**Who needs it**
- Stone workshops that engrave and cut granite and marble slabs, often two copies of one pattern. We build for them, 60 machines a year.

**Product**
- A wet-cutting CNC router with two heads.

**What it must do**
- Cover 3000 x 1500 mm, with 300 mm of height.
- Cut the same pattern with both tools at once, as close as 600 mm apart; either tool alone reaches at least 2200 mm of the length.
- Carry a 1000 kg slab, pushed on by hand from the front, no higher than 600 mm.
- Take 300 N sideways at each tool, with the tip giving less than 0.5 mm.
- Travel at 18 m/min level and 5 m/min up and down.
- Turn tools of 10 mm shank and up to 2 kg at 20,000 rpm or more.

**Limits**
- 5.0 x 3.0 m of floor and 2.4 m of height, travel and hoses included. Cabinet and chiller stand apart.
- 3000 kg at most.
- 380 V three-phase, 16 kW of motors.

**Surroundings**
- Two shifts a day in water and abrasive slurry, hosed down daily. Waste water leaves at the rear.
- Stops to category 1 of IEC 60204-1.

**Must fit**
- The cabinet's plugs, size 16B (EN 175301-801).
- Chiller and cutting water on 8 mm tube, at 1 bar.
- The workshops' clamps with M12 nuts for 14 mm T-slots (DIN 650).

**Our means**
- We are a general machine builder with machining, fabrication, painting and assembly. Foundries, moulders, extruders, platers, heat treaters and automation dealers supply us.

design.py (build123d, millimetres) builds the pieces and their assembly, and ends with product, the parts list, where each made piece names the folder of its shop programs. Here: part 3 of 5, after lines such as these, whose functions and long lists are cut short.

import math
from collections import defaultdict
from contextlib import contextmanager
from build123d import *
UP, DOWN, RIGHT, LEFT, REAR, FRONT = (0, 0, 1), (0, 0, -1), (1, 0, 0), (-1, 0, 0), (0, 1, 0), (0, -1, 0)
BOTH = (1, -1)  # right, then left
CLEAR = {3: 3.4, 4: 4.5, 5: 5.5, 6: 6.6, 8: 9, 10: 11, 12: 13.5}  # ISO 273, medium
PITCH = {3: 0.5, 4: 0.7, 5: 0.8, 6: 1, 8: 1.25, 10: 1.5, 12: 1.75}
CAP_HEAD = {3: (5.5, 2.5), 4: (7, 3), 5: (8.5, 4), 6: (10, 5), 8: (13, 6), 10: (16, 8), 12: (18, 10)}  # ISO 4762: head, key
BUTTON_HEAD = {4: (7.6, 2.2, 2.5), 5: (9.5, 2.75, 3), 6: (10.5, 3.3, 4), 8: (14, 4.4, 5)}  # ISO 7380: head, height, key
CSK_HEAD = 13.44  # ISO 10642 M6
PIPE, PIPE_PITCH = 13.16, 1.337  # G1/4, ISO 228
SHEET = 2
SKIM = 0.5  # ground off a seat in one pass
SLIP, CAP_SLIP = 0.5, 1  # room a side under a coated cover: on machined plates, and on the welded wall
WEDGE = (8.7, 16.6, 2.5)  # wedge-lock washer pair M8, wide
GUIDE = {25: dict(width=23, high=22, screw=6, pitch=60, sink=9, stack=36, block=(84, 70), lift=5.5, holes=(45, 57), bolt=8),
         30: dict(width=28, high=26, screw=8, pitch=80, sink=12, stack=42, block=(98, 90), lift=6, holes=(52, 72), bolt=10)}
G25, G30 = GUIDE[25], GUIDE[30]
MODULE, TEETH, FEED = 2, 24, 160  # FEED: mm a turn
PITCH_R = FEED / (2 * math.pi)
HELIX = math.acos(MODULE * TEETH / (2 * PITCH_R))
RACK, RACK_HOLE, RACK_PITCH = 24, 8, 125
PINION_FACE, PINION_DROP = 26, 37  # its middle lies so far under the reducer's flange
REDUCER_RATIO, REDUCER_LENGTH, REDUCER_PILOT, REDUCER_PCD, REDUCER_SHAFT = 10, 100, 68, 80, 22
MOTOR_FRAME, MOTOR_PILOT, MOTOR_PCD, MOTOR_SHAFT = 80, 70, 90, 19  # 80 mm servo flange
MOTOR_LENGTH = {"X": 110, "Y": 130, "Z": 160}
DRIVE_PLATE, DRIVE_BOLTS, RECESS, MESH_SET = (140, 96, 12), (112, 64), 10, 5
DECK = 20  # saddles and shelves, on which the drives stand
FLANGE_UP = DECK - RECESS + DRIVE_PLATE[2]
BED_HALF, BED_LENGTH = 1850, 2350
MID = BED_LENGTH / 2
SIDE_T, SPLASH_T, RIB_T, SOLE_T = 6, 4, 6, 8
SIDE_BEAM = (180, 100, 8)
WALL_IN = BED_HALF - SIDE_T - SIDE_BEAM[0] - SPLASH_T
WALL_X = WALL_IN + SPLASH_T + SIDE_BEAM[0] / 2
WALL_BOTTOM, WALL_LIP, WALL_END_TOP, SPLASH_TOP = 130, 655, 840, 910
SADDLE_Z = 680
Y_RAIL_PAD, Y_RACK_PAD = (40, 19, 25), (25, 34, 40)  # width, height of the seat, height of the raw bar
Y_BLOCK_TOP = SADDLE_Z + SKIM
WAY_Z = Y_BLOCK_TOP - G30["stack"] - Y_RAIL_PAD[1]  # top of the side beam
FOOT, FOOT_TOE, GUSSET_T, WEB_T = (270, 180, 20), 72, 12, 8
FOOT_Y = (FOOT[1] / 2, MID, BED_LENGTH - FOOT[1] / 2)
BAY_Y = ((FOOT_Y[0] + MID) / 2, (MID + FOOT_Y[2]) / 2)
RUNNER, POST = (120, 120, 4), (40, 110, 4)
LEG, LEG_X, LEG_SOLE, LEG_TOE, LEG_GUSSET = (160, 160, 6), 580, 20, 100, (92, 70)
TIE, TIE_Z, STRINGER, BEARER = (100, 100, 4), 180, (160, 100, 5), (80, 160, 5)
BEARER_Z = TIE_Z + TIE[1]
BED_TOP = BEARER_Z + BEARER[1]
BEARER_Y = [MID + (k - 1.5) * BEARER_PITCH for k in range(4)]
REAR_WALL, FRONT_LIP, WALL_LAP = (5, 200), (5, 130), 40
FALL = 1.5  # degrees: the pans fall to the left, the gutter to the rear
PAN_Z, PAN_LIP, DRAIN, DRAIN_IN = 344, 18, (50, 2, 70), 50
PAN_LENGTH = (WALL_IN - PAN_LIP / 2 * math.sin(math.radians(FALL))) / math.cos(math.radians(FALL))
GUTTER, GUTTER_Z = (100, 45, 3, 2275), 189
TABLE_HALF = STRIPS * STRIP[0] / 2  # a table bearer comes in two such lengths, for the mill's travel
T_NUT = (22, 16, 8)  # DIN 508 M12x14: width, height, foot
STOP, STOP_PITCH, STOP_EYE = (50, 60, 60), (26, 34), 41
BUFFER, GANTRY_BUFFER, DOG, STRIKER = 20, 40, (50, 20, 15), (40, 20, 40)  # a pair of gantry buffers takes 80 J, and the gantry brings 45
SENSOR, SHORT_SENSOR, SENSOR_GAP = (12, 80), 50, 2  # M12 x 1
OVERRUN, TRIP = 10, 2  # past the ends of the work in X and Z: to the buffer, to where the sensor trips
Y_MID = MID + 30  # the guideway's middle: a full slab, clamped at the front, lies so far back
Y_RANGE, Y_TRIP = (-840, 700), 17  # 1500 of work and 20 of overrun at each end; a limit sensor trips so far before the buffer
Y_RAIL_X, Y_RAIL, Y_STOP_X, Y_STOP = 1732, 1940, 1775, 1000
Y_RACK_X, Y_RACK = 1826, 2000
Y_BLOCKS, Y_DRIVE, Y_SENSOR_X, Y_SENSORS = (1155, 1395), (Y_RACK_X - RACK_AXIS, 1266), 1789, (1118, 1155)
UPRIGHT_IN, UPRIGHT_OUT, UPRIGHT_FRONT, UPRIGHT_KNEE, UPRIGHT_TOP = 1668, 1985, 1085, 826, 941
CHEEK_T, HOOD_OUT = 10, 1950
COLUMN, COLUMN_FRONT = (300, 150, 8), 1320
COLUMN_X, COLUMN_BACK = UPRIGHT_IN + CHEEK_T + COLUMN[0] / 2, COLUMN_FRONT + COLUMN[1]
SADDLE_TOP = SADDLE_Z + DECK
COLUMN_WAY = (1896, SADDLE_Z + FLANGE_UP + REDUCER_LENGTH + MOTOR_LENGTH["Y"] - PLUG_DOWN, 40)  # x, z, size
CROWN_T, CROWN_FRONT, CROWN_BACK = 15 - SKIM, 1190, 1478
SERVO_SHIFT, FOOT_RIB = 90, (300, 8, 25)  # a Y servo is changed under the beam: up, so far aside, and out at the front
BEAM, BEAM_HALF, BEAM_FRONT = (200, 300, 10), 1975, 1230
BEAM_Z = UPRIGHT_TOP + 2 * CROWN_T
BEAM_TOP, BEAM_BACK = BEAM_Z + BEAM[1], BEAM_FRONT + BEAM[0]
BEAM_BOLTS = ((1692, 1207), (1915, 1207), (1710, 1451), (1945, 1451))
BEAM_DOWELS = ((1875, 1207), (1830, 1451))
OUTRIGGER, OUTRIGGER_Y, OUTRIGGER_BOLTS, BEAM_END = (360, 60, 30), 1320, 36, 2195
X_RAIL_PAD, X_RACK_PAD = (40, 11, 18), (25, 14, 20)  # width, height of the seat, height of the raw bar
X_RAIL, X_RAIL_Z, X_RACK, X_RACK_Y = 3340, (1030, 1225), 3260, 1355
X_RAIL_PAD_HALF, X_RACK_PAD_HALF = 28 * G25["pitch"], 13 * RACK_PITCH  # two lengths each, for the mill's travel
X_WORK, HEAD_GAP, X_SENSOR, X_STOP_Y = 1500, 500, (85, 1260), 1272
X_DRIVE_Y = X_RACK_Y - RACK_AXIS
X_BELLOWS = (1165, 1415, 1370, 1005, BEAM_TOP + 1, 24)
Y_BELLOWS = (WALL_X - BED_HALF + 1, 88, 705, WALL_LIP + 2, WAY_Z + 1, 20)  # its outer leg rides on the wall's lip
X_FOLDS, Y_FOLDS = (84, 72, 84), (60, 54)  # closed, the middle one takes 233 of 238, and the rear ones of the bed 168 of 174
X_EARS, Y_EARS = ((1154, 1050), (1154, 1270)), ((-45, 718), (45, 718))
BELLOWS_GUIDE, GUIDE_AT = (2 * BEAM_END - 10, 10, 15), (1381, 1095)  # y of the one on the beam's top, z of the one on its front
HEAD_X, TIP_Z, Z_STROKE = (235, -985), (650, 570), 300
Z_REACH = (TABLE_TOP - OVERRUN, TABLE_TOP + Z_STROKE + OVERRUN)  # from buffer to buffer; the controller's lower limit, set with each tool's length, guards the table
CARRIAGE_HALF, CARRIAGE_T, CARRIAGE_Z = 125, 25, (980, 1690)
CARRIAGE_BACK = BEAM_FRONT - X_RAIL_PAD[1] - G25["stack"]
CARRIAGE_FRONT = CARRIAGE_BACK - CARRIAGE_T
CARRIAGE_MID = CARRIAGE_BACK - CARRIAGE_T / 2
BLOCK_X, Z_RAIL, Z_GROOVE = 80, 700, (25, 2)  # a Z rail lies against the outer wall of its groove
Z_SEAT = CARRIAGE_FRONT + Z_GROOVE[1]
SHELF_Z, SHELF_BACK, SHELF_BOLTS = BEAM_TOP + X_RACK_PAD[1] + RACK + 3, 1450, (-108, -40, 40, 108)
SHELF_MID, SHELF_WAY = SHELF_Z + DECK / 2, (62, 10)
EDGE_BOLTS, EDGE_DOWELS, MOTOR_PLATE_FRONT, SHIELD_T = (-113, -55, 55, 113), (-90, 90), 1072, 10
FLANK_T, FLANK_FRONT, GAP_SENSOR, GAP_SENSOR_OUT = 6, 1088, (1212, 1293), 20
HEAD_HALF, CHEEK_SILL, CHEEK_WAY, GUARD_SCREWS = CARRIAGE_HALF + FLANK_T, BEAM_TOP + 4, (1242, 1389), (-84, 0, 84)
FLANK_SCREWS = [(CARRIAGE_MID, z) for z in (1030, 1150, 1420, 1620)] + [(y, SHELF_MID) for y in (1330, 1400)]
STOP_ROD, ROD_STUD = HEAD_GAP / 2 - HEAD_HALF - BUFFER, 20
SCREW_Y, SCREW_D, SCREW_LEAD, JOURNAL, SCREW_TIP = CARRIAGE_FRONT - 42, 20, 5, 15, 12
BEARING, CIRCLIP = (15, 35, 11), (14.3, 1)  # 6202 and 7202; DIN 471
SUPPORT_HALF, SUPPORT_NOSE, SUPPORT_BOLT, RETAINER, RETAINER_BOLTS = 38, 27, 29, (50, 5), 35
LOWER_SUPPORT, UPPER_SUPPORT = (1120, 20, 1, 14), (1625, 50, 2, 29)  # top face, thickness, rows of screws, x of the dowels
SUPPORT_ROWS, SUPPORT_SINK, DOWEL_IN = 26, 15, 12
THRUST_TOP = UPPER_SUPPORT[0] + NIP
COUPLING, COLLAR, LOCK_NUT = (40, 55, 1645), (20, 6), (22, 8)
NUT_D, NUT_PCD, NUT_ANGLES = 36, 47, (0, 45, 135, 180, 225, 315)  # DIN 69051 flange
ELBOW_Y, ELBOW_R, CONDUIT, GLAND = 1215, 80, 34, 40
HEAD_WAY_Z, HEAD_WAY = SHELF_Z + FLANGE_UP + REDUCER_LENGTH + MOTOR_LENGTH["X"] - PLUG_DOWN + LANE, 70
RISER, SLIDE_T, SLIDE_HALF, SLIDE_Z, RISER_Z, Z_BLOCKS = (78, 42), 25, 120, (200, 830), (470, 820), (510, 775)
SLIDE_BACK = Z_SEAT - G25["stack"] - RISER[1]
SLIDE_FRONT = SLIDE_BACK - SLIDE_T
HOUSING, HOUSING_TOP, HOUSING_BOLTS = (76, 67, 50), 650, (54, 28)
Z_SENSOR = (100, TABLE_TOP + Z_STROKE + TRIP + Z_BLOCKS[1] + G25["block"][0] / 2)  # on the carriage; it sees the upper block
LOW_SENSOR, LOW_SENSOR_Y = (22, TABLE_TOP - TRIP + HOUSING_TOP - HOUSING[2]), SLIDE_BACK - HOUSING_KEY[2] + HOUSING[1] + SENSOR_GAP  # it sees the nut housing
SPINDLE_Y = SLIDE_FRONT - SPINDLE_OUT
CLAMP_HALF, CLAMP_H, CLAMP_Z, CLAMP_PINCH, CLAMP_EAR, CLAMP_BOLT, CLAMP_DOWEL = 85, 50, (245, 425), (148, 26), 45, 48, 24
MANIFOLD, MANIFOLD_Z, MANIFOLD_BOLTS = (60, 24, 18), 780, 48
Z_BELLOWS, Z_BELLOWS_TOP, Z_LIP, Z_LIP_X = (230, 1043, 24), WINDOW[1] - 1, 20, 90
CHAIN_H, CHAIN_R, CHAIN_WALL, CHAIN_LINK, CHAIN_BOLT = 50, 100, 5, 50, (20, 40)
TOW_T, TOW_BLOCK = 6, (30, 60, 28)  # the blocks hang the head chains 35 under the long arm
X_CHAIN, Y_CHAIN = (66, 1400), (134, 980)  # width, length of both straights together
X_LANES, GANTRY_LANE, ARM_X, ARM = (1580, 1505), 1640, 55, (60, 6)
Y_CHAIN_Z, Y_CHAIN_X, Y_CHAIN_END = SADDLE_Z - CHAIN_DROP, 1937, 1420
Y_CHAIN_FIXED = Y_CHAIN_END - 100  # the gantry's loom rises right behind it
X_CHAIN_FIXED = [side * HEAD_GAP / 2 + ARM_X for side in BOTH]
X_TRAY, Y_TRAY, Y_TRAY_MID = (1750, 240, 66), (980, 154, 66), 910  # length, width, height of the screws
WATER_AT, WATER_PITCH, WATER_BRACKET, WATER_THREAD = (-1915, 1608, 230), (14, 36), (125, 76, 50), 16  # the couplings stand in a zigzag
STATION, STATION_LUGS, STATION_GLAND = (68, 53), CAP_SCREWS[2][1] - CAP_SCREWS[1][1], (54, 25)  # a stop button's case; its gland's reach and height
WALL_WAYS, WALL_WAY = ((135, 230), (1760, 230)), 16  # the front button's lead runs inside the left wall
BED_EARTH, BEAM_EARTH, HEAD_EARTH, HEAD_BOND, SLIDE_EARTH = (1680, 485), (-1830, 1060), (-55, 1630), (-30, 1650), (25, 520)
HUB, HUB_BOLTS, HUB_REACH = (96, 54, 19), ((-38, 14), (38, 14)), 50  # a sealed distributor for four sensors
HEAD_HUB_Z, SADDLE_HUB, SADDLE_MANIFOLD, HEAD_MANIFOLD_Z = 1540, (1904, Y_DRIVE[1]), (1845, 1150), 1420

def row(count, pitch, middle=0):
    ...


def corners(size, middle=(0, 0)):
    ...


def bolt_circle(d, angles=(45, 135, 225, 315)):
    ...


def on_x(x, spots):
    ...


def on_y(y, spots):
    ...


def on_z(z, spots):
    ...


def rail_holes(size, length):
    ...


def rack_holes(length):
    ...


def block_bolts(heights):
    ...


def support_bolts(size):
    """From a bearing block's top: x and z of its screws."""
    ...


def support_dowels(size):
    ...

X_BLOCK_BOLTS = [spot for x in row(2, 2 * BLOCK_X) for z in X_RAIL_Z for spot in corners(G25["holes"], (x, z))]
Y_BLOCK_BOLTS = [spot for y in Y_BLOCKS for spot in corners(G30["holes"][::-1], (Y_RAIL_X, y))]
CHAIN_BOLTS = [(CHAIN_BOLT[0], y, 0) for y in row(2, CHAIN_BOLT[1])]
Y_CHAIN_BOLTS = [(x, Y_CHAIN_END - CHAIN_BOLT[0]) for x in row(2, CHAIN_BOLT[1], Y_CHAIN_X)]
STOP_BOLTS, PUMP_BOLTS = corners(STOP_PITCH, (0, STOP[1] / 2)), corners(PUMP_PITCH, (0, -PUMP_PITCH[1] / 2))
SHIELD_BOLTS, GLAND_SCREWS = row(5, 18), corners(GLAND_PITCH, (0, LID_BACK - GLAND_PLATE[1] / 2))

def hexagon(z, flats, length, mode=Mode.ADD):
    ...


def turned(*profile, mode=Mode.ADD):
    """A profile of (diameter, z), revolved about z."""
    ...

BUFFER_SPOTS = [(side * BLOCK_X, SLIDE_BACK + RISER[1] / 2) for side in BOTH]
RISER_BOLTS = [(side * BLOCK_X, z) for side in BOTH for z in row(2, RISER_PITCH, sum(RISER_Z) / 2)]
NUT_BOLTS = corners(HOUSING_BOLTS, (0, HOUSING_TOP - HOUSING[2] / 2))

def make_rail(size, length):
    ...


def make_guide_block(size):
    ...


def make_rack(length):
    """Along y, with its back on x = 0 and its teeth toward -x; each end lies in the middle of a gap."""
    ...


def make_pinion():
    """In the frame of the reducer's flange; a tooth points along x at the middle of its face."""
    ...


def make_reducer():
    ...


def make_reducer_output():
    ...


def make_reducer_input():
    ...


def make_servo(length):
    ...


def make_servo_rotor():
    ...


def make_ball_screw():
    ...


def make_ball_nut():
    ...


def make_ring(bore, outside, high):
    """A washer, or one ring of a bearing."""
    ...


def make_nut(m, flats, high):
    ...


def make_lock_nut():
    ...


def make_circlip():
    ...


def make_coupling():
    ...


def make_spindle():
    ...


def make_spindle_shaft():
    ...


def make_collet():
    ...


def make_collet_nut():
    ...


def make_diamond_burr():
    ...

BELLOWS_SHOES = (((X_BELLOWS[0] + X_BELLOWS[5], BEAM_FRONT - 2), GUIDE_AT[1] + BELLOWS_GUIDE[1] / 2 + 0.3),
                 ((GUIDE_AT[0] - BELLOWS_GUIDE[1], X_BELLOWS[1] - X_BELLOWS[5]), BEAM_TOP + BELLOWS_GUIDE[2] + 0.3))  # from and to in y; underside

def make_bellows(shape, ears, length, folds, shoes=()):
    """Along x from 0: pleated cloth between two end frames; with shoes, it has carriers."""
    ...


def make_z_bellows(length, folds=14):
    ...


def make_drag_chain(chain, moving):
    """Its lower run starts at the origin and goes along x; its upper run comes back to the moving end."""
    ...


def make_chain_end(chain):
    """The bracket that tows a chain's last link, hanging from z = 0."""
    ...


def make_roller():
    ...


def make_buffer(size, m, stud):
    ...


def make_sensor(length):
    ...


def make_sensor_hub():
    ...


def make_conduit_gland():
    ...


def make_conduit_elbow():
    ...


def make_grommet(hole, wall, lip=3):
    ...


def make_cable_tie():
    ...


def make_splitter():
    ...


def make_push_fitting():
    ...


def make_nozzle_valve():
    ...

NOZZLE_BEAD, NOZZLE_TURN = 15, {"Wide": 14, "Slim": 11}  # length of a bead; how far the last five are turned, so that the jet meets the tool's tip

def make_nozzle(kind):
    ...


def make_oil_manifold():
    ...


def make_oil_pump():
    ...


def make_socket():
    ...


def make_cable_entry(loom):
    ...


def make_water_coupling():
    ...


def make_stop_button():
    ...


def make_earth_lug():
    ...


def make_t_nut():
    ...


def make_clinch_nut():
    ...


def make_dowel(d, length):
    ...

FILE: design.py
def make_screw(kind, m, length):
    shank = [(0, -length), (m - 1, -length), (m, 0.5 - length)]
    with BuildPart() as part:
        if kind == "Cap":
            head, key = CAP_HEAD[m]
            turned(*shank, (m, 0), (head, 0), (head, 0.9 * m), (0.9 * head, m), (0, m))
            hexagon(m, key, -0.55 * m, Mode.SUBTRACT)
        elif kind == "Button":
            head, high, key = BUTTON_HEAD[m]
            turned(*shank, (m, 0), (head, 0), (head, 0.15 * high), (0.9 * head, 0.4 * high), (0.7 * head, 0.75 * high), (0.46 * head, high), (0, high))
            hexagon(high, key, -0.6 * high, Mode.SUBTRACT)
        else:
            turned(*shank, (m, (m - CSK_HEAD) / 2), (CSK_HEAD, 0), (0, 0))
            hexagon(0, 4, -2.5, Mode.SUBTRACT)
    return part.part


# ---------------------------------------------------------------- parts list
BLACK, RED, ZINC, ALLOY = "#17191a paint", "#d0101e paint", "zinc steel", "aluminium"
S235, DC01, AL6061, AL5052, INOX, EPDM = "mild steel S235", "steel DC01", "aluminium 6061-T6", "aluminium 5052-H32", "stainless steel 304", "rubber EPDM"
MADE = {
    (S235, BLACK): ["Foot plate", "Foot gusset", "Foot web", "Runner", "Jack post", "Wall sole", "Wall rib", "Wall end", "Side beam", "Right side plate",
                    "Left side plate", "Splash wall", "Leg sole", "Leg", "Cross tie", "Stringer", "Cross bearer", "Front bearer", "Rear wall", "Y rail pad",
                    "Y rack pad", "Sensor dog", "End stop", "Table bearer", "Short chain arm", "Long chain arm", "Right beam tray", "Left beam tray",
                    "Bed tray", "Connector panel", "Connector apron", "Connector rim", "Water bracket", "Leg gusset", "Front lip", "Cap lug", "Tray batten"],
    (S235, RED): ["Right saddle", "Left saddle", "Column", "Inner cheek", "Outer cheek", "Crown plate", "Beam", "Beam foot", "Beam plug", "Outrigger",
                  "X rail pad", "X rack pad", "Striker", "Foot rib", "Right end plate", "Left end plate", "Bellows guide"],
    (S235, "dark grey paint"): ["Roller fork"],
    (S235, ZINC): ["Bearing retainer"],
    (S235, "blackened steel"): ["Lower support", "Upper support"],
    (DC01, RED): ["Side panel", "Cap face", "Cap side", "Upright hood", "Cover back", "Cover side", "Cover front", "Lower hatch", "Upper hatch", "Gland plate",
                  "Slim box front", "Slim box side", "Wide box front", "Wide box side", "Box floor", "Splash cone", "Box bracket",
                  "Left upright hood", "Column cover", "Servo lid"],
    (DC01, BLACK): ["Connector box", "Connector lid", "Pinion guard"],
    (INOX, BLACK): ["Middle pan", "Outer pan", "Middle drain pan", "Outer drain pan", "Drain pipe", "Drain gutter"],
    ("stainless steel 303", "stainless steel"): ["Roller axle", "Stop rod"],
    ("aluminium 6063-T6", ALLOY): ["Table strip"],
    (AL6061, ALLOY): ["Work clamp", "Drive plate", "Motor shelf", "Z motor plate", "Nut housing", "Clamp seat", "Clamp cap", "Nozzle block", "Tow block"],
    (AL6061, "black anodised"): ["Carriage plate", "Slide plate", "Riser", "Splash shield"],
    (AL5052, "black anodised"): ["Carriage cheek", "Sensor cheek"],
    (EPDM, "black rubber"): ["Connector gasket"],
}
pieces, shape = {}, {}


def thread(d, spots, way, depth, male=False, pitch=None):
    return [{"male": male, "d": d, "pitch": pitch or PITCH[d], "from": spot, "to": tuple(Vector(spot) + Vector(way) * depth)} for spot in spots]


def buy(name, solid, sold_as, finish=None, material=None, grams=None, threads=None):
    shape[name] = solid
    pieces[name] = {key: value for key, value in dict(bought=sold_as, finish=finish, material=material, grams=grams, threads=threads).items() if value}


def list_pieces():
    for (material, finish), names in MADE.items():
        for name in names:
            folder = name.lower().replace(" ", "_")
            shape[name], pieces[name] = globals()["make_" + folder](), {"folder": folder, "material": material, "finish": finish}
    pieces["Stop rod"]["threads"] = thread(8, [(0, 0, -3)], DOWN, ROD_STUD - 3, male=True)
    sensor_holes = [(f"{hand(side)} saddle", [(side * Y_SENSOR_X, y, SKIM) for y in Y_SENSORS], UP, DECK - SKIM) for side in BOTH]
    sensor_holes += [("Motor shelf", [(side * X_SENSOR[0], X_SENSOR[1], 0) for side in BOTH], UP, DECK),
                     ("Carriage plate", on_y(0, [Z_SENSOR, LOW_SENSOR]), REAR, CARRIAGE_T), ("Sensor cheek", on_x(0, [GAP_SENSOR]), LEFT, FLANK_T)]
    for name, *holes in sensor_holes:
        pieces[name]["threads"] = thread(SENSOR[0], *holes, pitch=1)
    for side in BOTH:
        pieces["Motor shelf"]["threads"] += thread(8, [(side * CARRIAGE_HALF, X_STOP_Y, DECK / 2)], (-side, 0, 0), 16)
    origin = [(0, 0, 0)]

    for size, grams, rails in ((30, 1090, {"Y rail": Y_RAIL}), (25, 590, {"X rail": X_RAIL, "Z rail": Z_RAIL})):
        guide, sold_as = GUIDE[size], f"linear guide HGR{size} with sealed blocks HGW{size}CC and oil fittings"
        for name, length in rails.items():
            buy(name, make_rail(size, length), sold_as, "steel", "steel", round(length * {30: 4.47, 25: 3.21}[size]))
        buy(f"Guide block {size}", make_guide_block(size), sold_as, "steel", "steel", grams, thread(guide["bolt"], on_z(guide["stack"], corners(guide["holes"])), DOWN, 14))
    sold_as = "helical rack and pinion set, module 2, 24 teeth, hardened and ground"
    buy("Y rack", make_rack(Y_RACK), sold_as, "steel", "steel", 8200)
    buy("X rack", make_rack(X_RACK), sold_as, "steel", "steel", 13400)
    buy("Pinion", make_pinion(), sold_as, "steel", "steel", 430)
    sold_as = "planetary reducer, size 90, 10:1, 3 arcmin, keyed output, clamp hub input"
    buy("Reducer", make_reducer(), sold_as, ALLOY, "steel", 2200,
        thread(6, on_z(0, bolt_circle(REDUCER_PCD)), UP, 12) + thread(6, on_z(REDUCER_LENGTH, bolt_circle(MOTOR_PCD)), DOWN, 16))
    buy("Reducer output", make_reducer_output(), sold_as, "steel", "steel", 700, thread(8, [(0, 0, -46)], UP, 19))
    buy("Reducer input", make_reducer_input(), sold_as, "steel", "steel", 250)
    for axis, rating, grams in (("X", "750 W 2.4 N m 3000 rpm 4.8 A", 2000), ("Y", "1000 W 4 N m 2500 rpm 5.5 A", 2900), ("Z", "750 W 2.4 N m 3000 rpm 4.8 A, 24 V spring brake", 2900)):
        sold_as = f"AC servo motor 220 V {rating}, 17-bit encoder, IP65"
        buy(f"{axis} servo", make_servo(MOTOR_LENGTH[axis]), sold_as, "black paint", "aluminium", grams)
        buy(f"{axis} servo rotor", make_servo_rotor(), sold_as, "steel", "steel", 750)
    sold_as = "ball screw SFU2005 with wipers, oil elbow and machined ends"
    buy("Ball screw", make_ball_screw(), sold_as, "steel", "steel", 1280, thread(JOURNAL, [(0, 0, UPPER_SUPPORT[0] - 2)], UP, 18, True, 1))
    buy("Ball nut", make_ball_nut(), sold_as, "steel", "steel", 360)
    for name, rows, sold_as in (("Tail bearing", 1, "BEARING 6202"), ("Thrust bearing", 2, "angular contact ball bearing 7202, sealed pair, back to back")):
        buy(f"{name} inner", make_ring(BEARING[0], 21.4, rows * BEARING[2]), sold_as, "steel", "steel", 15 * rows)
        buy(f"{name} outer", make_ring(21.5, BEARING[1], rows * BEARING[2]), sold_as, "steel", "steel", 30 * rows)
    buy("Lock nut", make_lock_nut(), "square bearing lock nut M15x1 with locking pad", "blackened steel", "steel", 19, thread(JOURNAL, origin, UP, LOCK_NUT[1], pitch=1))
    buy("Bearing collar", make_ring(JOURNAL + 0.1, *COLLAR), "ground spacer ring 15 x 20 x 6", "blackened steel", "steel", 6)
    buy("Circlip", make_circlip(), "circlip DIN 471, 15 x 1", "blackened steel", "spring steel", 1)
    pieces["Circlip"]["flexible"] = True
    buy("Coupling", make_coupling(), "disc coupling with clamp hubs, 12 x 19, 12 N m", ALLOY, "aluminium", 160)
    sold_as = "water-cooled spindle motor 380 V 5500 W 24000 rpm 12 A, 125 mm, ER25"
    buy("Spindle", make_spindle(), sold_as, "stainless steel", INOX, 18000)
    buy("Spindle shaft", make_spindle_shaft(), sold_as, "steel", INOX, 5000, thread(32, [(0, 0, 55)], UP, 15, True, 1.5))
    buy("Collet", make_collet(), "spring collet ER25, 10 mm", "steel", "spring steel", 60)
    buy("Collet nut", make_collet_nut(), "collet nut ER25 UM", "blackened steel", "steel", 110, thread(32, [(0, 0, 66)], DOWN, 14, pitch=1.5))
    buy("Diamond burr", make_diamond_burr(), "sintered diamond engraving burr, 10 mm shank", "steel", "steel", 45)

    for name, (left, right), folds in zip(("Right", "Middle", "Left"), X_BELLOWS_SPANS, X_FOLDS):
        sold_as = f"bellows of coated cloth with end frames and sliding carriers, {folds} folds"
        buy(f"{name} beam bellows", make_bellows(X_BELLOWS, X_EARS, right - left, folds, BELLOWS_SHOES), sold_as, "#0d0e10 fabric", "fabric", 4000)
    for name, (front, back), folds in zip(("Front", "Rear"), Y_BELLOWS_SPANS, Y_FOLDS):
        buy(f"{name} bed bellows", make_bellows(Y_BELLOWS, Y_EARS, back - front, folds), f"bellows of coated cloth with end frames, {folds} folds", "#0d0e10 fabric", "fabric", 1200)
    for name, tip in zip(("Right", "Left"), TIP_Z):
        length = Z_BELLOWS_TOP - tip - SLIDE_Z[1]
        buy(f"{name} head bellows", make_z_bellows(length), "flat bellows of coated cloth with end angles, 14 folds", "#0d0e10 fabric", "fabric", 400)
    for chain, end, runs in ((Y_CHAIN, "Bed chain end", {"Bed": Y_CHAIN_MOVING}), (X_CHAIN, "Head chain end", dict(zip(("Right head", "Left head"), X_CHAIN_MOVING)))):
        sold_as = f"cable drag chain {chain[0]} x {CHAIN_H}, R{CHAIN_R}, with dividers, steel end brackets and strain-relief combs"
        buy(end, make_chain_end(chain), sold_as, "blackened steel", "steel", round(2.4 * chain[0] + 90), thread(5, CHAIN_BOLTS, DOWN, TOW_T))
        for name, moving in runs.items():
            buy(f"{name} chain", make_drag_chain(chain, moving), sold_as, "black plastic", "PA6", 2400, thread(5, [(x, y, -CHAIN_H / 2) for x, y, _ in CHAIN_BOLTS], UP, CHAIN_WALL))

    buy("Roller", make_roller(), "polyurethane roller 70 x 242 on a nylon core, with two sealed stainless ball bearings 6203", "black plastic", "PA6", 1150)
    for name, size, m, stud, grams in (("Buffer", BUFFER, 6, 6, 14), ("Gantry buffer", GANTRY_BUFFER, 8, 10, 85)):
        buy(name, make_buffer(size, m, stud), f"rubber buffer {size} x {size} with M{m} stud", "black rubber", "rubber", grams, thread(m, origin, DOWN, stud, True))
    for name, length, sold_as in (("Limit sensor", SENSOR[1], "inductive sensor M12 24 V PNP, 4 mm, IP67"),
                                  ("Short limit sensor", SHORT_SENSOR, "inductive sensor M12 24 V PNP, short, 4 mm on all metals, IP67"),
                                  ("Gap sensor", SENSOR[1], "optical sensor M12 24 V PNP with background suppression, 400 mm, IP67")):
        buy(name, make_sensor(length), sold_as, "chrome", "brass", 35, thread(SENSOR[0], origin, UP, length - 8, True, 1))
    buy("Sensor hub", make_sensor_hub(), "potted sensor distributor 24 V, four M12 ports and a trunk plug, IP67", "black plastic", "PA6", 150)
    buy("Oil pump", make_oil_pump(), "electric lubrication pump 24 V 30 W, 2 l tank with level switch", "#2a9d9a plastic", "PA6", 3000)
    buy("Oil manifold", make_oil_manifold(), "oil metering manifold, 5 outlets", "#c9c6ae metal", "brass", 180)
    buy("Conduit gland", make_conduit_gland(), "conduit gland M40 for 34 mm corrugated hose", "black plastic", "PA6", 30, thread(GLAND, origin, DOWN, 10, True, 1.5))
    buy("Conduit elbow", make_conduit_elbow(), "swivelling conduit elbow gland M40 for 34 mm corrugated hose", "black plastic", "PA6", 60, thread(GLAND, origin, DOWN, 10, True, 1.5))
    buy("Gland nut", make_nut(GLAND, 48, 6), "gland lock nut M40x1.5", "black plastic", "PA6", 6, thread(GLAND, origin, UP, 6, pitch=1.5))
    buy("Grommet", make_grommet(HEAD_WAY, SHEET), "split rubber grommet for a 70 mm hole", "black rubber", "rubber", 12)
    buy("Column grommet", make_grommet(COLUMN_WAY[2], COLUMN[2]), "split rubber grommet for a 40 mm hole in 8 mm plate", "black rubber", "rubber", 9)
    buy("Wall grommet", make_grommet(WALL_WAY, SIDE_T, 1.5), "rubber grommet for a 16 mm hole in 6 mm plate", "black rubber", "rubber", 3)
    buy("Cable tie", make_cable_tie(), "cable tie 7.6 mm on a screw-down mount", "black plastic", "PA6", 3)
    buy("Water splitter", make_splitter(), "push-in bulkhead Y for 8 mm tube", "white plastic", "acetal (POM)", 15, thread(SENSOR[0], origin, DOWN, 14, True, 1))
    buy("Push fitting", make_push_fitting(), "push-in fitting G1/4 for 8 mm tube", "chrome", "brass", 20, thread(PIPE, origin, DOWN, 9, True, PIPE_PITCH))
    buy("Nozzle cock", make_nozzle_valve(), "mini ball cock G1/4", "chrome", "brass", 60,
        thread(PIPE, origin, UP, 9, True, PIPE_PITCH) + thread(PIPE, [(0, 0, -36)], UP, 11, pitch=PIPE_PITCH))
    for kind in NOZZLE_TURN:  # one article, bent by hand to suit each box
        buy(f"{kind} box nozzle", make_nozzle(kind), "jointed coolant line G1/4 with round nozzle", "#1f2bb8 plastic", "acetal (POM)", 35, thread(PIPE, origin, UP, 8, True, PIPE_PITCH))
    buy("Cable socket", make_socket(), "heavy-duty modular panel socket 16B, keyed, 500 V 25 A power and signal modules, with earth, IP65", "grey paint", "aluminium", 300)
    for name, loom in (("Gantry", {**GANTRY_LOOM, **BED_LOOM}), ("Head", HEAD_LOOM)):
        buy(f"{name} cable entry", make_cable_entry(loom), "membrane cable entry plate 66 x 100, IP65", "black plastic", "PA6", 40)
    buy("Water coupling", make_water_coupling(), "self-sealing bulkhead quick coupling for 8 mm water tube", "chrome", "brass", 45, thread(WATER_THREAD, origin, DOWN, 14, True, 1))
    buy("Bulkhead nut", make_nut(WATER_THREAD, 19, 5), "bulkhead nut M16x1", "chrome", "brass", 5, thread(WATER_THREAD, origin, UP, 5, pitch=1))
    buy("Stop button", make_stop_button(), "emergency stop button in a surface case, 2 NC, 24 V, IP66", "red plastic", "PA6", 190)
    buy("Earth lug", make_earth_lug(), "ring terminal M6 for 6 mm2 earth wire", "tin", "copper", 3)
    buy("T nut", make_t_nut(), "T-slot nut DIN 508 M12x14", "stainless steel", INOX, 32, thread(12, [(0, 0, -T_NUT[2])], UP, T_NUT[1]))
    buy("Thin nut M12", make_nut(12, 18, 6), "ISO4035 M12x1")
    buy("Clinch nut", make_clinch_nut(), "CLINCH M5")
    buy("Wedge washer", make_ring(*WEDGE), "wedge-lock washer pair M8, wide", ZINC, "steel", 3)
    buy("Washer M12", make_ring(13, 24, 2.5), "ISO7089 M12")
    buy("Toothed washer", make_ring(6.4, 11, 0.7), "toothed lock washer DIN 6798 A, 6.4", ZINC, "spring steel", 0.3)
    buy("Shaft washer", make_ring(9, 28, 3), "washer ISO 7094, 8", ZINC, "steel", 13)
    for m, t in ((4, CAP_SLIP), (5, SLIP)):
        buy(f"Nylon washer M{m}", make_ring(CLEAR[m], 12, t), f"self-adhesive nylon washer {CLEAR[m]} x 12 x {t}", "black plastic", "PA6", 0.1)
    buy("Dowel 10", make_dowel(10, 28), "ISO2338 10x28")
    buy("Dowel 8", make_dowel(8, 2 * DOWEL_IN), "ISO2338 8x24")
    buy("Dowel 6", make_dowel(6, 20), "ISO2338 6x20")


X_BELLOWS_SPANS = ((HEAD_X[0] + HEAD_HALF, BEAM_END), (HEAD_X[1] + HEAD_HALF, HEAD_X[0] - HEAD_HALF), (-BEAM_END, HEAD_X[1] - HEAD_HALF))
Y_BELLOWS_SPANS = ((RIB_T, UPRIGHT_FRONT), (COLUMN_BACK, BED_LENGTH - RIB_T))
X_CHAIN_MOVING, Y_CHAIN_MOVING = [x + ARM_X - fixed for x, fixed in zip(HEAD_X, X_CHAIN_FIXED)], Y_CHAIN_FIXED - Y_CHAIN_END

# ---------------------------------------------------------------- fitting: each copy's place, body and turn
STANCE = Rot(0, 0, -90)  # all sizes above have X along the beam and Y from the rollers to the rear
places, bodies, lugs = defaultdict(list), defaultdict(list), defaultdict(list)
joins, joints, couples, stops, drives, tools, slings, cables, flows = [], [], [], [], [], [], [], [], []
benches = [[]]  # the order of assembly, and the groups being built aside


def seen(spot):
    return tuple(round(v, 4) + 0 for v in point(STANCE, spot))


def at(spot, up=UP, along=None):
    return Location(Plane(spot, x_dir=along or (RIGHT if up[0] == 0 else REAR), z_dir=up))


def copies(body, piece, where):
    names = [f"{piece}-{len(places[piece]) + k + 1}" for k in range(len(where))]
    places[piece] += [STANCE * (spot if isinstance(spot, Location) else Location(spot)) for spot in where]
    bodies[body] += names
    return names


def step(names, way=UP, travel=100, path=None):
    benches[-1].append({"put": names, "path": [seen(move) for move in path]} if path else {"put": names, "from": seen(way), "travel": travel})
    return names


def put(body, piece, where, way=UP, travel=100, path=None):
    return step(copies(body, piece, where), way, travel, path)


@contextmanager
def group(name, way=UP, travel=100, path=None):
    benches.append([])
    yield
    steps = benches.pop()
    benches[-1].append({"group": name, "steps": steps})
    step(["@" + name], way, travel, path)


def screws(body, kind, m, length, spots, up=UP, frame=Location(), reach=10):
    """Screws whose heads bear at the spots and look up that way, both in the frame."""
    name = f"{kind} screw M{m}x{length}"
    if name not in pieces:
        buy(name, make_screw(kind, m, length), {"Cap": "ISO4762", "Button": "ISO7380", "Sunk": "ISO10642"}[kind] + f" M{m}x{length}", "stainless steel")
    where = [frame * at(spot, up) for spot in spots]
    return put(body, name, where, heading(where[0]), length + reach)


def heading(place):
    return tuple(round(v, 6) for v in Plane(place).z_dir)


def point(frame, spot):
    return tuple((frame * Location(spot)).position)


def join(how, these, those):
    joins.extend([a, b, how] for a in these for b in those)


def joint(name, kind, on, moves, spot, axis, **more):
    joints.append({"name": name, "type": kind, "on": on, "moves": moves, "at": seen(spot), "axis": seen(axis), **more})


def hand(side):
    return "Right" if side > 0 else "Left"

def weld_wall(side):
    """One side wall on its three feet, MAG welded."""
    out, x = (side, 0, 0), side * WALL_X
    gussets = []
    for y in FOOT_Y:
        plate = put("bed", "Foot plate", [at((side * WALL_IN, y, 0), UP, out)])
        pair = put("bed", "Foot gusset", [at((side * WALL_IN, v, FOOT[2]), UP, out) for v in row(2, FOOT[1] - GUSSET_T, y)])
        webs = put("bed", "Foot web", [(side * u, y, FOOT[2]) for u in (WALL_IN + WEB_T / 2, BED_HALF - WEB_T / 2)], UP, 150)
        join("weld", plate, pair + webs)
        join("weld", webs, pair)
        gussets += pair
    low = WALL_BOTTOM - RUNNER[1] / 2
    runners = put("bed", "Runner", [(side * (BED_HALF - POST[0] - RUNNER[0] / 2), y, low) for y in BAY_Y], UP, 150)
    posts = put("bed", "Jack post", [(side * (BED_HALF - POST[0] / 2), y, low) for y in BAY_Y], out)
    for k, runner in enumerate(runners):
        join("weld", [runner], gussets[2 * k + 1:2 * k + 3] + [posts[k]])
    sole = put("bed", "Wall sole", [(x, MID, WALL_BOTTOM)])
    ribs = put("bed", "Wall rib", [(x, y, WALL_BOTTOM + SOLE_T) for y in BEARER_Y])
    beam = put("bed", "Side beam", [at((x, MID, WAY_Z - SIDE_BEAM[1] / 2), (0, 0, side), out)])
    ends = [put("bed", "Wall end", [at((x, MID - end * MID, 0), UP, (end, 0, 0))], (0, -end, 0))[0] for end in BOTH]
    dogs = put("bed", "Sensor dog", [at((side * Y_SENSOR_X, y + limit - end * (DOG[0] / 2 - Y_TRIP), WAY_Z), UP, REAR) for y, limit, end in zip(Y_SENSORS, Y_RANGE, BOTH)])
    pads = put("bed", "Y rail pad", [at((side * Y_RAIL_X, Y_MID, WAY_Z), UP, (0, side, 0))])
    pads = pads + put("bed", "Y rack pad", [at((side * (Y_RACK_X - RACK_HOLE), Y_MID, WAY_Z), UP, (0, -side, 0))])
    splash = put("bed", "Splash wall", [(side * (WALL_IN + SPLASH_T / 2), MID, 0)], (-side, 0, 0))
    skin = put("bed", f"{hand(side)} side plate", [(side * (BED_HALF - SIDE_T / 2), MID, 0)], out)
    join("weld", sole, gussets + runners + ribs + ends + splash + skin)
    join("weld", beam, ribs + ends + dogs + pads + splash + skin)
    join("weld", splash, ribs + ends)
    join("weld", skin, ends)
    for end, wall_end in zip(BOTH, ends):
        join("weld", [wall_end], put("bed", "Cap lug", [at((side * (BED_HALF - SIDE_T / 2), MID - end * MID, 0), UP, (end, 0, 0))], out))
    if side < 0:
        join("weld", skin, put("bed", "Tray batten", [at((-BED_HALF, Y_TRAY_MID, Y_CHAIN_Z - CHAIN_H / 2 + Y_TRAY[2]), LEFT)], out))
    return splash


def weld_leg(frame):
    sole = put("bed", "Leg sole", [frame])
    leg = put("bed", "Leg", [frame * Pos(0, 0, (LEG_SOLE + TIE_Z) / 2)])
    gussets = put("bed", "Leg gusset", [frame * Pos(x, LEG[1] / 2, LEG_SOLE) for x in row(2, LEG[0] - 4 * LEG[2] - GUSSET_T)], UP, 200)
    join("weld", sole, leg + gussets)
    join("weld", leg, gussets)
    return leg[0]


def weld_tray(bearers, walls, tie):
    """A sloping floor between each two bearers, TIG welded watertight with 309L filler; each bay drains into the gutter, which ends behind the bed."""
    edges = (BEARER[0] / 2, *BEARER_Y, BED_LENGTH - BEARER[0] / 2)
    for k, kind in enumerate(("Outer", "Middle", "Middle", "Middle", "Outer")):
        high, low = [Pos(0, sum(edges[k:k + 2]) / 2, PAN_Z) * Rot(0, -FALL, 0) * Pos(side * PAN_LENGTH / 2, 0, -PAN_LIP / 2) for side in BOTH]
        with group(f"Drain pan {k + 1}", UP, 700):
            drained = put("bed", f"{kind} drain pan", [low])
            join("weld", drained, put("bed", "Drain pipe", [low * Pos(DRAIN_IN - PAN_LENGTH / 2, 0)], DOWN))
        plain = put("bed", f"{kind} pan", [high], UP, 700)
        join("weld", plain, [*drained, *bearers[k:k + 2], walls[0]])
        join("weld", drained, [*bearers[k:k + 2], walls[1]])
    gutter = Pos(GUTTER[0] / 2 - WALL_IN, TIE[0], GUTTER_Z) * Rot(-FALL, 0, 0) * at((0, GUTTER[3] / 2, 0), UP, REAR)
    join("weld", put("bed", "Drain gutter", [gutter], DOWN, 250), [tie, walls[1]])


def weld_bed():
    """The weldment is stress-relieved and straightened; then pads and table bearers are milled to height from one datum."""
    places_y = ((LEG[1] / 2, RIGHT), (MID, RIGHT), (BED_LENGTH - LEG[1] / 2, LEFT))
    legs = [[weld_leg(at((side * LEG_X, y, 0), UP, along)) for side in BOTH] for y, along in places_y]
    ties = put("bed", "Cross tie", [(0, y, TIE_Z + TIE[1] / 2) for y in row(2, BED_LENGTH - TIE[0], MID)])
    stringers = put("bed", "Stringer", [(side * LEG_X, MID, TIE_Z + TIE[1] / 2) for side in BOTH], UP, 150)
    for tie, pair in zip(ties, legs[::2]):
        join("weld", [tie], pair + stringers)
    joins.extend([stringer, leg, "weld"] for pair in legs for stringer, leg in zip(stringers, pair))
    z = BEARER_Z + BEARER[1] / 2
    front = put("bed", "Front bearer", [(0, BEARER[0] / 2, z)])
    *bearers, rear = put("bed", "Cross bearer", [(0, y, z) for y in (*BEARER_Y, BED_LENGTH - BEARER[0] / 2)])
    join("weld", stringers, bearers)
    joins.extend([tie, bearer, "weld"] for tie, bearer in zip(ties, (*front, rear)))
    walls = []
    for side in BOTH:
        with group(f"{hand(side)} wall", (side, 0, 0)):
            walls += weld_wall(side)
    join("weld", walls, ties + front + bearers + [rear])
    weld_tray([*front, *bearers, rear], walls, ties[0])
    for k, (bearer, y) in enumerate(zip(bearers, BEARER_Y)):
        for x in row(2, TABLE_HALF):
            join("weld", [bearer], put("bed", "Table bearer", [at((x, y, BED_TOP), UP, ((-1) ** k, 0, 0))], UP, 500))
    join("weld", put("bed", "Front lip", [(0, BEARER[0] + FRONT_LIP[0] / 2, BED_TOP - WALL_LAP)], UP, 550), walls + front)
    join("weld", put("bed", "Rear wall", [(0, BED_LENGTH - BEARER[0] - REAR_WALL[0] / 2, BED_TOP - WALL_LAP)], UP, 550), walls + [rear])


def fit_rail(body, name, size, length, frame):
    guide = GUIDE[size]
    put(body, name, [frame], heading(frame))
    screws(body, "Cap", guide["screw"], 25 if name != "X rail" else 20, [(x, 0, guide["high"] - guide["sink"]) for x in rail_holes(size, length)], UP, frame)


def fit_rack(body, name, length, frame):
    rack = put(body, name, [frame], UP, 300)
    screws(body, "Cap", 6, 25, [(-RACK_HOLE, y, RACK - 7) for y in rack_holes(length)], UP, frame)
    return rack[0], frame * Location((0, -length / 2, RACK / 2))


def fit_stop(body, frame):
    stop = put(body, "End stop", [frame], UP, 300)
    screws(body, "Cap", 8, 60, on_z(STOP[2] - 9, STOP_BOLTS), UP, frame)
    return stop[0]


def fit_drive(name, axis, body, frame, rack, plugs=0):
    """Servo, reducer and pinion on their plate. The frame lies on the reducer's flange, with x toward the rack; the servo's plugs are turned so far from there."""
    pinion_body, rotor_body, (rack_copy, rack_end) = f"{name} pinion", f"{name} rotor", rack
    gap = (frame.inverse() * rack_end).position
    turn = frame * Rot(0, 0, math.degrees((gap.Y - (gap.Z + PINION_DROP) * math.tan(HELIX)) / PITCH_R))
    flange, end = frame * Location((0, 0, REDUCER_LENGTH), plugs), -PINION_DROP - PINION_FACE / 2 - 3
    with group(f"{name} drive", path=[tuple(Plane(frame).x_dir * -MESH_SET * 0.9), (0, 0, 400)]):
        reducer, output, sun = step(copies(body, "Reducer", [frame]) + copies(pinion_body, "Reducer output", [turn]) + copies(rotor_body, "Reducer input", [frame]))
        put(body, "Drive plate", [frame], DOWN)
        screws(body, "Sunk", 6, 20, on_z(-DRIVE_PLATE[2], bolt_circle(REDUCER_PCD)), DOWN, frame)
        pinion, = put(pinion_body, "Pinion", [turn], DOWN)
        put(pinion_body, "Shaft washer", [frame * Pos(0, 0, end)], DOWN)
        put(pinion_body, "Wedge washer", [frame * Pos(0, 0, end - WEDGE[2])], DOWN)
        screws(pinion_body, "Button", 8, 20, [(0, 0, end - WEDGE[2])], DOWN, frame)
        servo = step(copies(body, f"{axis[0]} servo", [flange]) + copies(rotor_body, f"{axis[0]} servo rotor", [flange]))
        screws(body, "Cap", 6, 20, on_z(8, bolt_circle(MOTOR_PCD)), UP, flange)
    put(body, "Wedge washer", [frame * Pos(x, y) for x, y in corners(DRIVE_BOLTS)], UP, 300)
    screws(body, "Cap", 8, 25, on_z(WEDGE[2], corners(DRIVE_BOLTS)), UP, frame)
    joins.append([sun, servo[1], "clamp"])
    for moving in (pinion_body, rotor_body):
        joint(moving, "hinge", body, moving, tuple(frame.position), UP)
    toward = Plane(frame).y_dir.dot(Vector(REAR if axis == "Y" else RIGHT))
    couples.append({"follows": pinion_body, "drive": axis, "ratio": -round(toward) * 360 / FEED, "between": [pinion, rack_copy]})
    couples.append({"follows": rotor_body, "drive": pinion_body, "ratio": REDUCER_RATIO, "between": [sun, output], "unit": True})
    return servo


def fit_hub(body, frame):
    put(body, "Sensor hub", [frame], heading(frame), 60)
    screws(body, "Cap", 4, 25, on_z(HUB[2], HUB_BOLTS), UP, frame, 250)


def fit_manifold(body, frame):
    put(body, "Oil manifold", [frame], heading(frame), 30)
    screws(body, "Cap", 4, 25, [(x, 0, MANIFOLD[2]) for x in row(2, MANIFOLD_BOLTS)], UP, frame)


def fit_earth(body, frame):
    """An earth lug on a screw of its own; the coat is scraped off under it."""
    put(body, "Earth lug", [frame], heading(frame), 20)
    put(body, "Toothed washer", [frame * Pos(0, 0, 1)], heading(frame), 20)
    screws(body, "Button", 6, 8, [(0, 0, 1.7)], UP, frame)
    lugs[body].append(frame)


def fit_clinch_nuts(body, sheet, spots, way):
    join("press", put(body, "Clinch nut", [at(spot, way) for spot in spots], way, 20), sheet)


def fit_nylon_washers(body, sheet, m, spots, way, frame):
    """A cover slides on over these, clear of the coat, and its screws tighten on them."""
    where = [frame * at(spot, way) for spot in spots]
    join("glue", put(body, f"Nylon washer M{m}", where, heading(where[0]), 20), sheet)


def fit_stop_button(body, frame):
    """It shares two screws with the cover that it stands on."""
    put(body, "Stop button", [frame], heading(frame))
    screws(body, "Button", 4, 12, [(0, y, 3) for y in row(2, STATION_LUGS)], UP, frame)


def saddle_hub(side):
    return at((side * SADDLE_HUB[0], SADDLE_HUB[1], SADDLE_TOP), UP, (0, side, 0))


def crown_place(side, z):
    return at((0, 0, z), (0, 0, side), (side, 0, 0))


def fit_upright(side):
    fit_rail("bed", "Y rail", 30, Y_RAIL, at((side * Y_RAIL_X, Y_MID, WAY_Z + Y_RAIL_PAD[1]), UP, REAR))
    rack = fit_rack("bed", "Y rack", Y_RACK, at((side * Y_RACK_X, Y_MID, WAY_Z + Y_RACK_PAD[1]), UP, (side, 0, 0)))
    buffers = []
    for y, end in zip(Y_BLOCKS, (-1, 1)):
        run_on = [(0, Y_MID + end * (Y_RAIL / 2 + 60) - y, 0), (0, 0, 300)]
        put("gantry", "Guide block 30", [at((side * Y_RAIL_X, y, Y_BLOCK_TOP - G30["stack"]), UP, (0, -end, 0))], path=run_on)
        frame = at((side * Y_STOP_X, Y_MID + end * Y_STOP, WAY_Z), UP, (end, 0, 0))
        fit_stop("bed", frame)
        buffers += put("bed", "Gantry buffer", [frame * at((0, 0, STOP_EYE), FRONT)], (0, -end, 0), 20)
    with group(f"{hand(side)} upright", UP, 300):
        saddle = put("gantry", f"{hand(side)} saddle", [(0, 0, SADDLE_Z)])
        column = put("gantry", "Column", [at((side * COLUMN_X, COLUMN_FRONT + COLUMN[1] / 2, (SADDLE_TOP + UPRIGHT_TOP) / 2), UP, (side, 0, 0))])
        cheeks = put("gantry", "Inner cheek", [(side * (UPRIGHT_IN + CHEEK_T / 2), 0, 0)], UP, 300)
        cheeks = cheeks + put("gantry", "Outer cheek", [(side * (HOOD_OUT - CHEEK_T / 2), 0, 0)], UP, 300)
        top = put("gantry", "Crown plate", [crown_place(side, UPRIGHT_TOP + CROWN_T / 2)])
        join("weld", saddle + top, column + cheeks)
        join("weld", column, cheeks)
        for end, limit, buffer in zip((-1, 1), Y_RANGE, buffers):  # these go on after the saddle's underside is ground
            y = Y_MID + end * (Y_STOP - GANTRY_BUFFER - STRIKER[1] / 2) - limit
            striker = put("gantry", "Striker", [(side * Y_STOP_X, y, Y_BLOCK_TOP)], DOWN)
            join("weld", saddle, striker)
            stops.append({"joint": "Y", "at": limit, "between": [*striker, buffer]})
    for y, way in ((COLUMN_FRONT, FRONT), (COLUMN_BACK, REAR)):
        join("snap", put("gantry", "Column grommet", [at((side * COLUMN_WAY[0], y, COLUMN_WAY[1]), way)], way, 20), column)
    screws("gantry", "Cap", 10, 30, [(side * x, y, SADDLE_TOP) for x, y in Y_BLOCK_BOLTS])
    if side < 0:
        screws("gantry", "Cap", 5, 25, [(-x, y, SADDLE_TOP) for x, y in Y_CHAIN_BOLTS])
    put("gantry", "Limit sensor", [(side * Y_SENSOR_X, y, WAY_Z + DOG[2] + SENSOR_GAP) for y in Y_SENSORS], UP, 350)
    put("gantry", "Thin nut M12", [(side * Y_SENSOR_X, y, SADDLE_TOP) for y in Y_SENSORS], UP, 300)
    fit_hub("gantry", saddle_hub(side))
    fit_manifold("gantry", at((side * SADDLE_MANIFOLD[0], SADDLE_MANIFOLD[1], SADDLE_TOP), UP, (0, -side, 0)))
    servo = fit_drive(f"{hand(side).lower()} Y", "Y", "gantry", at((side * Y_DRIVE[0], Y_DRIVE[1], SADDLE_Z + FLANGE_UP), UP, (side, 0, 0)), rack)
    drives.append({"joint": "Y", "by": servo, "rated": 1400, "peak": 4200, "speed": 333})
    return top


def fit_beam(crowns):
    """The beam floats on its screws until the gantry runs square and free; only then is it dowelled."""
    y, z, feet = BEAM_FRONT + BEAM[0] / 2, BEAM_Z + BEAM[1] / 2, []
    with group("Beam weldment"):
        beam = put("gantry", "Beam", [(0, y, z)])
        for side in BOTH:
            foot = put("gantry", "Beam foot", [crown_place(side, BEAM_Z - CROWN_T / 2)], DOWN)
            rib = put("gantry", "Foot rib", [(side * (BEAM_HALF - FOOT_RIB[0] / 2), BEAM_FRONT - FOOT_RIB[1] / 2, BEAM_Z)], FRONT)
            feet.append(foot)
            join("weld", beam + rib, foot)
            join("weld", beam, rib)
            join("weld", beam, put("gantry", "Beam plug", [at((side * BEAM_HALF, y, z), UP, (side, 0, 0))], (side, 0, 0)))
            join("weld", beam, put("gantry", "X rail pad", [at((side * X_RAIL_PAD_HALF / 2, BEAM_FRONT, high), FRONT, LEFT) for high in X_RAIL_Z], FRONT))
            join("weld", beam, put("gantry", "X rack pad", [(side * X_RACK_PAD_HALF / 2, X_RACK_Y - RACK_HOLE, BEAM_TOP)]))
        join("weld", beam, put("gantry", "Outrigger", [at((side * BEAM_END, OUTRIGGER_Y, BEAM_TOP), UP, (side, 0, 0)) for side in BOTH]))
        join("weld", beam, put("gantry", "Sensor dog", [(side * (X_WORK + TRIP + X_SENSOR[0] + DOG[0] / 2), X_SENSOR[1], BEAM_TOP) for side in BOTH]))
        for spot, way in (((0, GUIDE_AT[0], BEAM_TOP), UP), ((0, BEAM_FRONT, GUIDE_AT[1]), FRONT)):
            join("weld", beam, put("gantry", "Bellows guide", [at(spot, way)], way))
    bolts = [(side * u, v) for side in BOTH for u, v in BEAM_BOLTS]
    put("gantry", "Washer M12", on_z(BEAM_Z, bolts), UP, 60)
    screws("gantry", "Cap", 12, 30, on_z(BEAM_Z + 2.5, bolts))
    for side, top, foot in zip(BOTH, crowns, feet):
        join("press", put("gantry", "Dowel 10", [(side * u, v, UPRIGHT_TOP) for u, v in BEAM_DOWELS], UP, 350), top + foot)
    for high in X_RAIL_Z:
        fit_rail("gantry", "X rail", 25, X_RAIL, at((0, BEAM_FRONT - X_RAIL_PAD[1], high), FRONT))
    return fit_rack("gantry", "X rack", X_RACK, at((0, X_RACK_Y, BEAM_TOP + X_RACK_PAD[1]), UP, REAR))


def head_hub(x):
    return at((x, CARRIAGE_BACK, HEAD_HUB_Z), REAR, LEFT)


def fit_carriage(n, side, x, tip, rack):
    head, slide, frame = f"head {n}", f"slide {n}", Pos(x, 0, 0)
    for across in (-side * BLOCK_X, side * BLOCK_X):
        run_on = [(side * (X_RAIL / 2 + 50) - x - across, 0, 0), (0, -200, 0)]
        put(head, "Guide block 25", [at((x + across, CARRIAGE_BACK + G25["stack"], z), FRONT, (-across, 0, 0)) for z in X_RAIL_Z], path=run_on)
    with group(f"Carriage {n}", FRONT, 350):
        plate = put(head, "Carriage plate", [(x, CARRIAGE_FRONT, 0)])
        spots = [(x + u, size[0] + z) for size in (LOWER_SUPPORT, UPPER_SUPPORT) for u, z in support_dowels(size)]
        join("press", put(head, "Dowel 8", [at(spot, FRONT) for spot in on_y(CARRIAGE_FRONT + DOWEL_IN, spots)], FRONT, 30), plate)
        join("press", put(head, "Dowel 6", [(x + u, CARRIAGE_MID, CARRIAGE_Z[1] - DOWEL_IN) for u in EDGE_DOWELS], UP, 30), plate)
        put(head, "Motor shelf", [(x, 0, SHELF_Z)], REAR)
        screws(head, "Cap", 8, 30, [(u, CARRIAGE_FRONT + 9, SHELF_MID) for u in SHELF_BOLTS], FRONT, frame)
        fit_hub(head, head_hub(x))
        fit_earth(head, frame * at(*on_y(CARRIAGE_BACK, [HEAD_EARTH]), REAR, DOWN))
        fit_earth(head, frame * at(*on_y(CARRIAGE_BACK, [HEAD_BOND]), REAR, UP))
        fit_manifold(head, at((x, CARRIAGE_BACK, HEAD_MANIFOLD_Z), REAR, LEFT))
        for across in row(2, 2 * BLOCK_X, x):
            fit_rail(head, "Z rail", 25, Z_RAIL, at((across, Z_SEAT, sum(CARRIAGE_Z) / 2), FRONT, UP))
        home_x, home_z = (x + side * X_SENSOR[0], X_SENSOR[1]), [(x + Z_SENSOR[0], Z_SENSOR[1])]
        put(head, "Limit sensor", [(*home_x, BEAM_TOP + DOG[2] + SENSOR_GAP)])
        put(head, "Thin nut M12", [(*home_x, SHELF_Z + DECK)])
        put(head, "Limit sensor", [at(*on_y(Z_SEAT - G25["lift"] + SENSOR_GAP, home_z), REAR)], REAR)
        put(head, "Short limit sensor", [frame * at(*on_y(LOW_SENSOR_Y, [LOW_SENSOR]), REAR)], REAR)
        put(head, "Thin nut M12", [frame * at(spot, REAR) for spot in on_y(CARRIAGE_BACK, [Z_SENSOR, LOW_SENSOR])], REAR)
    screws(head, "Cap", 8, 25, on_y(CARRIAGE_FRONT + 9, X_BLOCK_BOLTS), FRONT, frame)
    servo = fit_drive(f"X{n}", f"X{n}", head, at((x, X_DRIVE_Y, SHELF_Z + FLANGE_UP), UP, REAR), rack, 90)
    drives.append({"joint": f"X{n}", "by": servo, "rated": 850, "peak": 2500, "speed": 333})
    for z, inward in zip(Z_BLOCKS, (UP, DOWN)):
        put(slide, "Guide block 25", [at((across, Z_SEAT, tip + z), FRONT, inward) for across in row(2, 2 * BLOCK_X, x)], UP, 750)


def fit_z_drive(n, x, tip):
    head, slide, screw = f"head {n}", f"slide {n}", f"Z{n} screw"
    frame, axis = Pos(x, 0, 0), lambda z: [(x, SCREW_Y, z)]
    low, top = LOWER_SUPPORT[0], UPPER_SUPPORT[0]
    with group(f"Screw unit {n}", FRONT):
        shaft, nut = step(copies(screw, "Ball screw", axis(0)) + copies(slide, "Ball nut", axis(tip + HOUSING_TOP)))
        put(slide, "Nut housing", axis(tip + HOUSING_TOP), DOWN, 250)
        screws(slide, "Cap", 6, 20, on_z(tip + HOUSING_TOP + 10, bolt_circle(NUT_PCD, NUT_ANGLES)), UP, Pos(x, SCREW_Y))
        for block_name, bearing, z, rings, way in (("Upper support", "Thrust bearing", top, THRUST_TOP - 2 * BEARING[2], UP), ("Lower support", "Tail bearing", low, low - BEARING[2], DOWN)):
            with group(f"{block_name} {n}", way):
                put(head, block_name, axis(z))
                step(copies(head, f"{bearing} outer", axis(rings)) + copies(screw, f"{bearing} inner", axis(rings)))
        joins.append([f"Tail bearing inner-{n}", shaft, "press"])
        join("snap", put(screw, "Circlip", axis(low - BEARING[2]), DOWN, 30), [shaft])
        put(head, "Bearing retainer", axis(THRUST_TOP))
        put(screw, "Bearing collar", axis(THRUST_TOP))
        put(screw, "Lock nut", axis(THRUST_TOP + COLLAR[1]))
        screws(head, "Cap", 5, 12, on_z(THRUST_TOP + RETAINER[1], corners((RETAINER_BOLTS, RETAINER_BOLTS), (x, SCREW_Y))))
    spots = [(u, size[0] + z) for size in (LOWER_SUPPORT, UPPER_SUPPORT) for u, z in support_bolts(size)]
    screws(head, "Cap", 8, 70, on_y(SCREW_Y - SUPPORT_NOSE + SUPPORT_SINK, spots), FRONT, frame)
    with group(f"Motor plate {n}"):
        put(head, "Z motor plate", [(x, 0, CARRIAGE_Z[1])])
        upper = put(head, "Buffer", [frame * at(spot, DOWN) for spot in on_z(CARRIAGE_Z[1], BUFFER_SPOTS)], DOWN)
    flange = CARRIAGE_Z[1] + DECK
    screws(head, "Cap", 8, 35, [(u, CARRIAGE_MID, flange) for u in EDGE_BOLTS], UP, frame)
    with group(f"Z motor {n}"):  # the coupling's upper hub is clamped on the bench, its lower one from the front
        servo = step(copies(head, "Z servo", axis(flange)) + copies(screw, "Z servo rotor", axis(flange)))
        coupling = put(screw, "Coupling", axis(COUPLING[2]), DOWN)
    screws(head, "Cap", 6, 20, on_z(flange + 8, bolt_circle(MOTOR_PCD)), UP, Pos(x, SCREW_Y))
    join("clamp", coupling, [shaft, servo[1]])
    with group(f"Shield {n}", DOWN):
        put(head, "Splash shield", [(x, 0, CARRIAGE_Z[0])])
        lower = put(head, "Buffer", [frame * at(spot) for spot in on_z(CARRIAGE_Z[0], BUFFER_SPOTS)])
    screws(head, "Button", 8, 25, [(u, CARRIAGE_MID, CARRIAGE_Z[0] - SHIELD_T) for u in SHIELD_BOLTS], DOWN, frame)
    joint(f"Z{n}", "slide", head, slide, (x, CARRIAGE_FRONT, tip + HOUSING_TOP), UP, range=[end - tip for end in Z_REACH])
    joint(screw, "hinge", head, screw, *axis(top), UP)
    couples.append({"follows": screw, "drive": f"Z{n}", "ratio": -360 / SCREW_LEAD, "between": [shaft, nut], "unit": True})
    drives.append({"joint": f"Z{n}", "by": servo, "rated": 2700, "peak": 8000, "speed": 100, "brake": True})
    return lower[0], upper[0]


def fit_slide(n, x, tip, buffers):
    slide, spindle, frame = f"slide {n}", f"spindle {n}", Pos(x, 0, tip)
    with group(f"Slide {n}", FRONT):
        put(slide, "Slide plate", [(x, SLIDE_FRONT, tip)])
        risers = put(slide, "Riser", [(x + side * BLOCK_X, SLIDE_BACK, tip) for side in BOTH], REAR)
        screws(slide, "Cap", 8, 30, on_y(SLIDE_FRONT + 9, RISER_BOLTS), FRONT, frame)
        for k, z in enumerate(CLAMP_Z):
            with group(f"Clamp {n}.{k + 1}", FRONT):
                clamp = put(slide, "Clamp seat", [(x, SPINDLE_Y, tip + z)])
                join("press", put(slide, "Dowel 6", [frame * at((side * CLAMP_DOWEL, SLIDE_FRONT - 10, z), REAR) for side in BOTH], REAR), clamp)
        screws(slide, "Cap", 10, 35, [(side * CLAMP_BOLT, SLIDE_BACK - 11, z) for side in BOTH for z in CLAMP_Z], REAR, frame)
    screws(slide, "Cap", 8, 65, on_y(SLIDE_FRONT + 9, block_bolts(Z_BLOCKS)), FRONT, frame)
    screws(slide, "Cap", 8, 30, on_y(SLIDE_FRONT + 9, NUT_BOLTS), FRONT, frame)
    fit_manifold(slide, at((x, SLIDE_FRONT, tip + MANIFOLD_Z), FRONT))
    fit_earth(slide, frame * at(*on_y(SLIDE_FRONT, [SLIDE_EARTH]), FRONT, LEFT))
    stops.extend({"joint": f"Z{n}", "at": end - tip, "between": [risers[0], buffer]} for end, buffer in zip(Z_REACH, buffers))

    axis = [(x, SPINDLE_Y, tip)]
    motor = step(copies(slide, "Spindle", axis) + copies(spindle, "Spindle shaft", axis), FRONT)
    join("clamp", put(slide, "Clamp cap", [(x, SPINDLE_Y, tip + z) for z in CLAMP_Z], FRONT), motor[:1])
    screws(slide, "Cap", 8, 60, on_y(SPINDLE_Y - CLAMP_EAR, [spot for z in CLAMP_Z for spot in corners(CLAMP_PINCH, (0, z))]), FRONT, frame)
    collet = put(spindle, "Collet", axis, DOWN, 40)
    put(spindle, "Collet nut", axis, DOWN, 30)
    burr = put(spindle, "Diamond burr", axis, DOWN, 40)
    join("clamp", collet, burr)
    joint(spindle, "hinge", slide, spindle, *axis, DOWN)
    drives.append({"joint": spindle, "by": motor, "rated": 2.2, "peak": 3.3, "speed": 24000 * 6})
    tools.append({"on": burr[0], "at": seen(*axis), "payload_kg": 2})


def fit_cheeks(n, side, x):
    head, buffers = f"head {n}", {}
    for s, name in zip(BOTH, ("Carriage cheek", "Sensor cheek")):
        out = (s, 0, 0)
        with group(f"{name} {n}", out, 100):
            put(head, name, [(x + s * CARRIAGE_HALF, 0, 0)])
            if s < 0 < side:
                put(head, "Gap sensor", [at((x - HEAD_HALF - GAP_SENSOR_OUT, *GAP_SENSOR), RIGHT)], out)
                put(head, "Thin nut M12", [at((x - HEAD_HALF, *GAP_SENSOR), LEFT)], out)
        screws(head, "Sunk", 6, 16, on_x(x + s * HEAD_HALF, FLANK_SCREWS), out)
        put(head, "Stop rod", [at((x + s * HEAD_HALF, X_STOP_Y, SHELF_MID), out)], out, 30)
        buffers[s], = put(head, "Buffer", [at((x + s * (HEAD_HALF + STOP_ROD), X_STOP_Y, SHELF_MID), out)], out, 20)
    put(head, "Pinion guard", [(x, 0, 0)], REAR)
    screws(head, "Button", 5, 12, [(x + u, SHELF_BACK + SHEET, SHELF_MID) for u in GUARD_SCREWS], REAR)
    return buffers
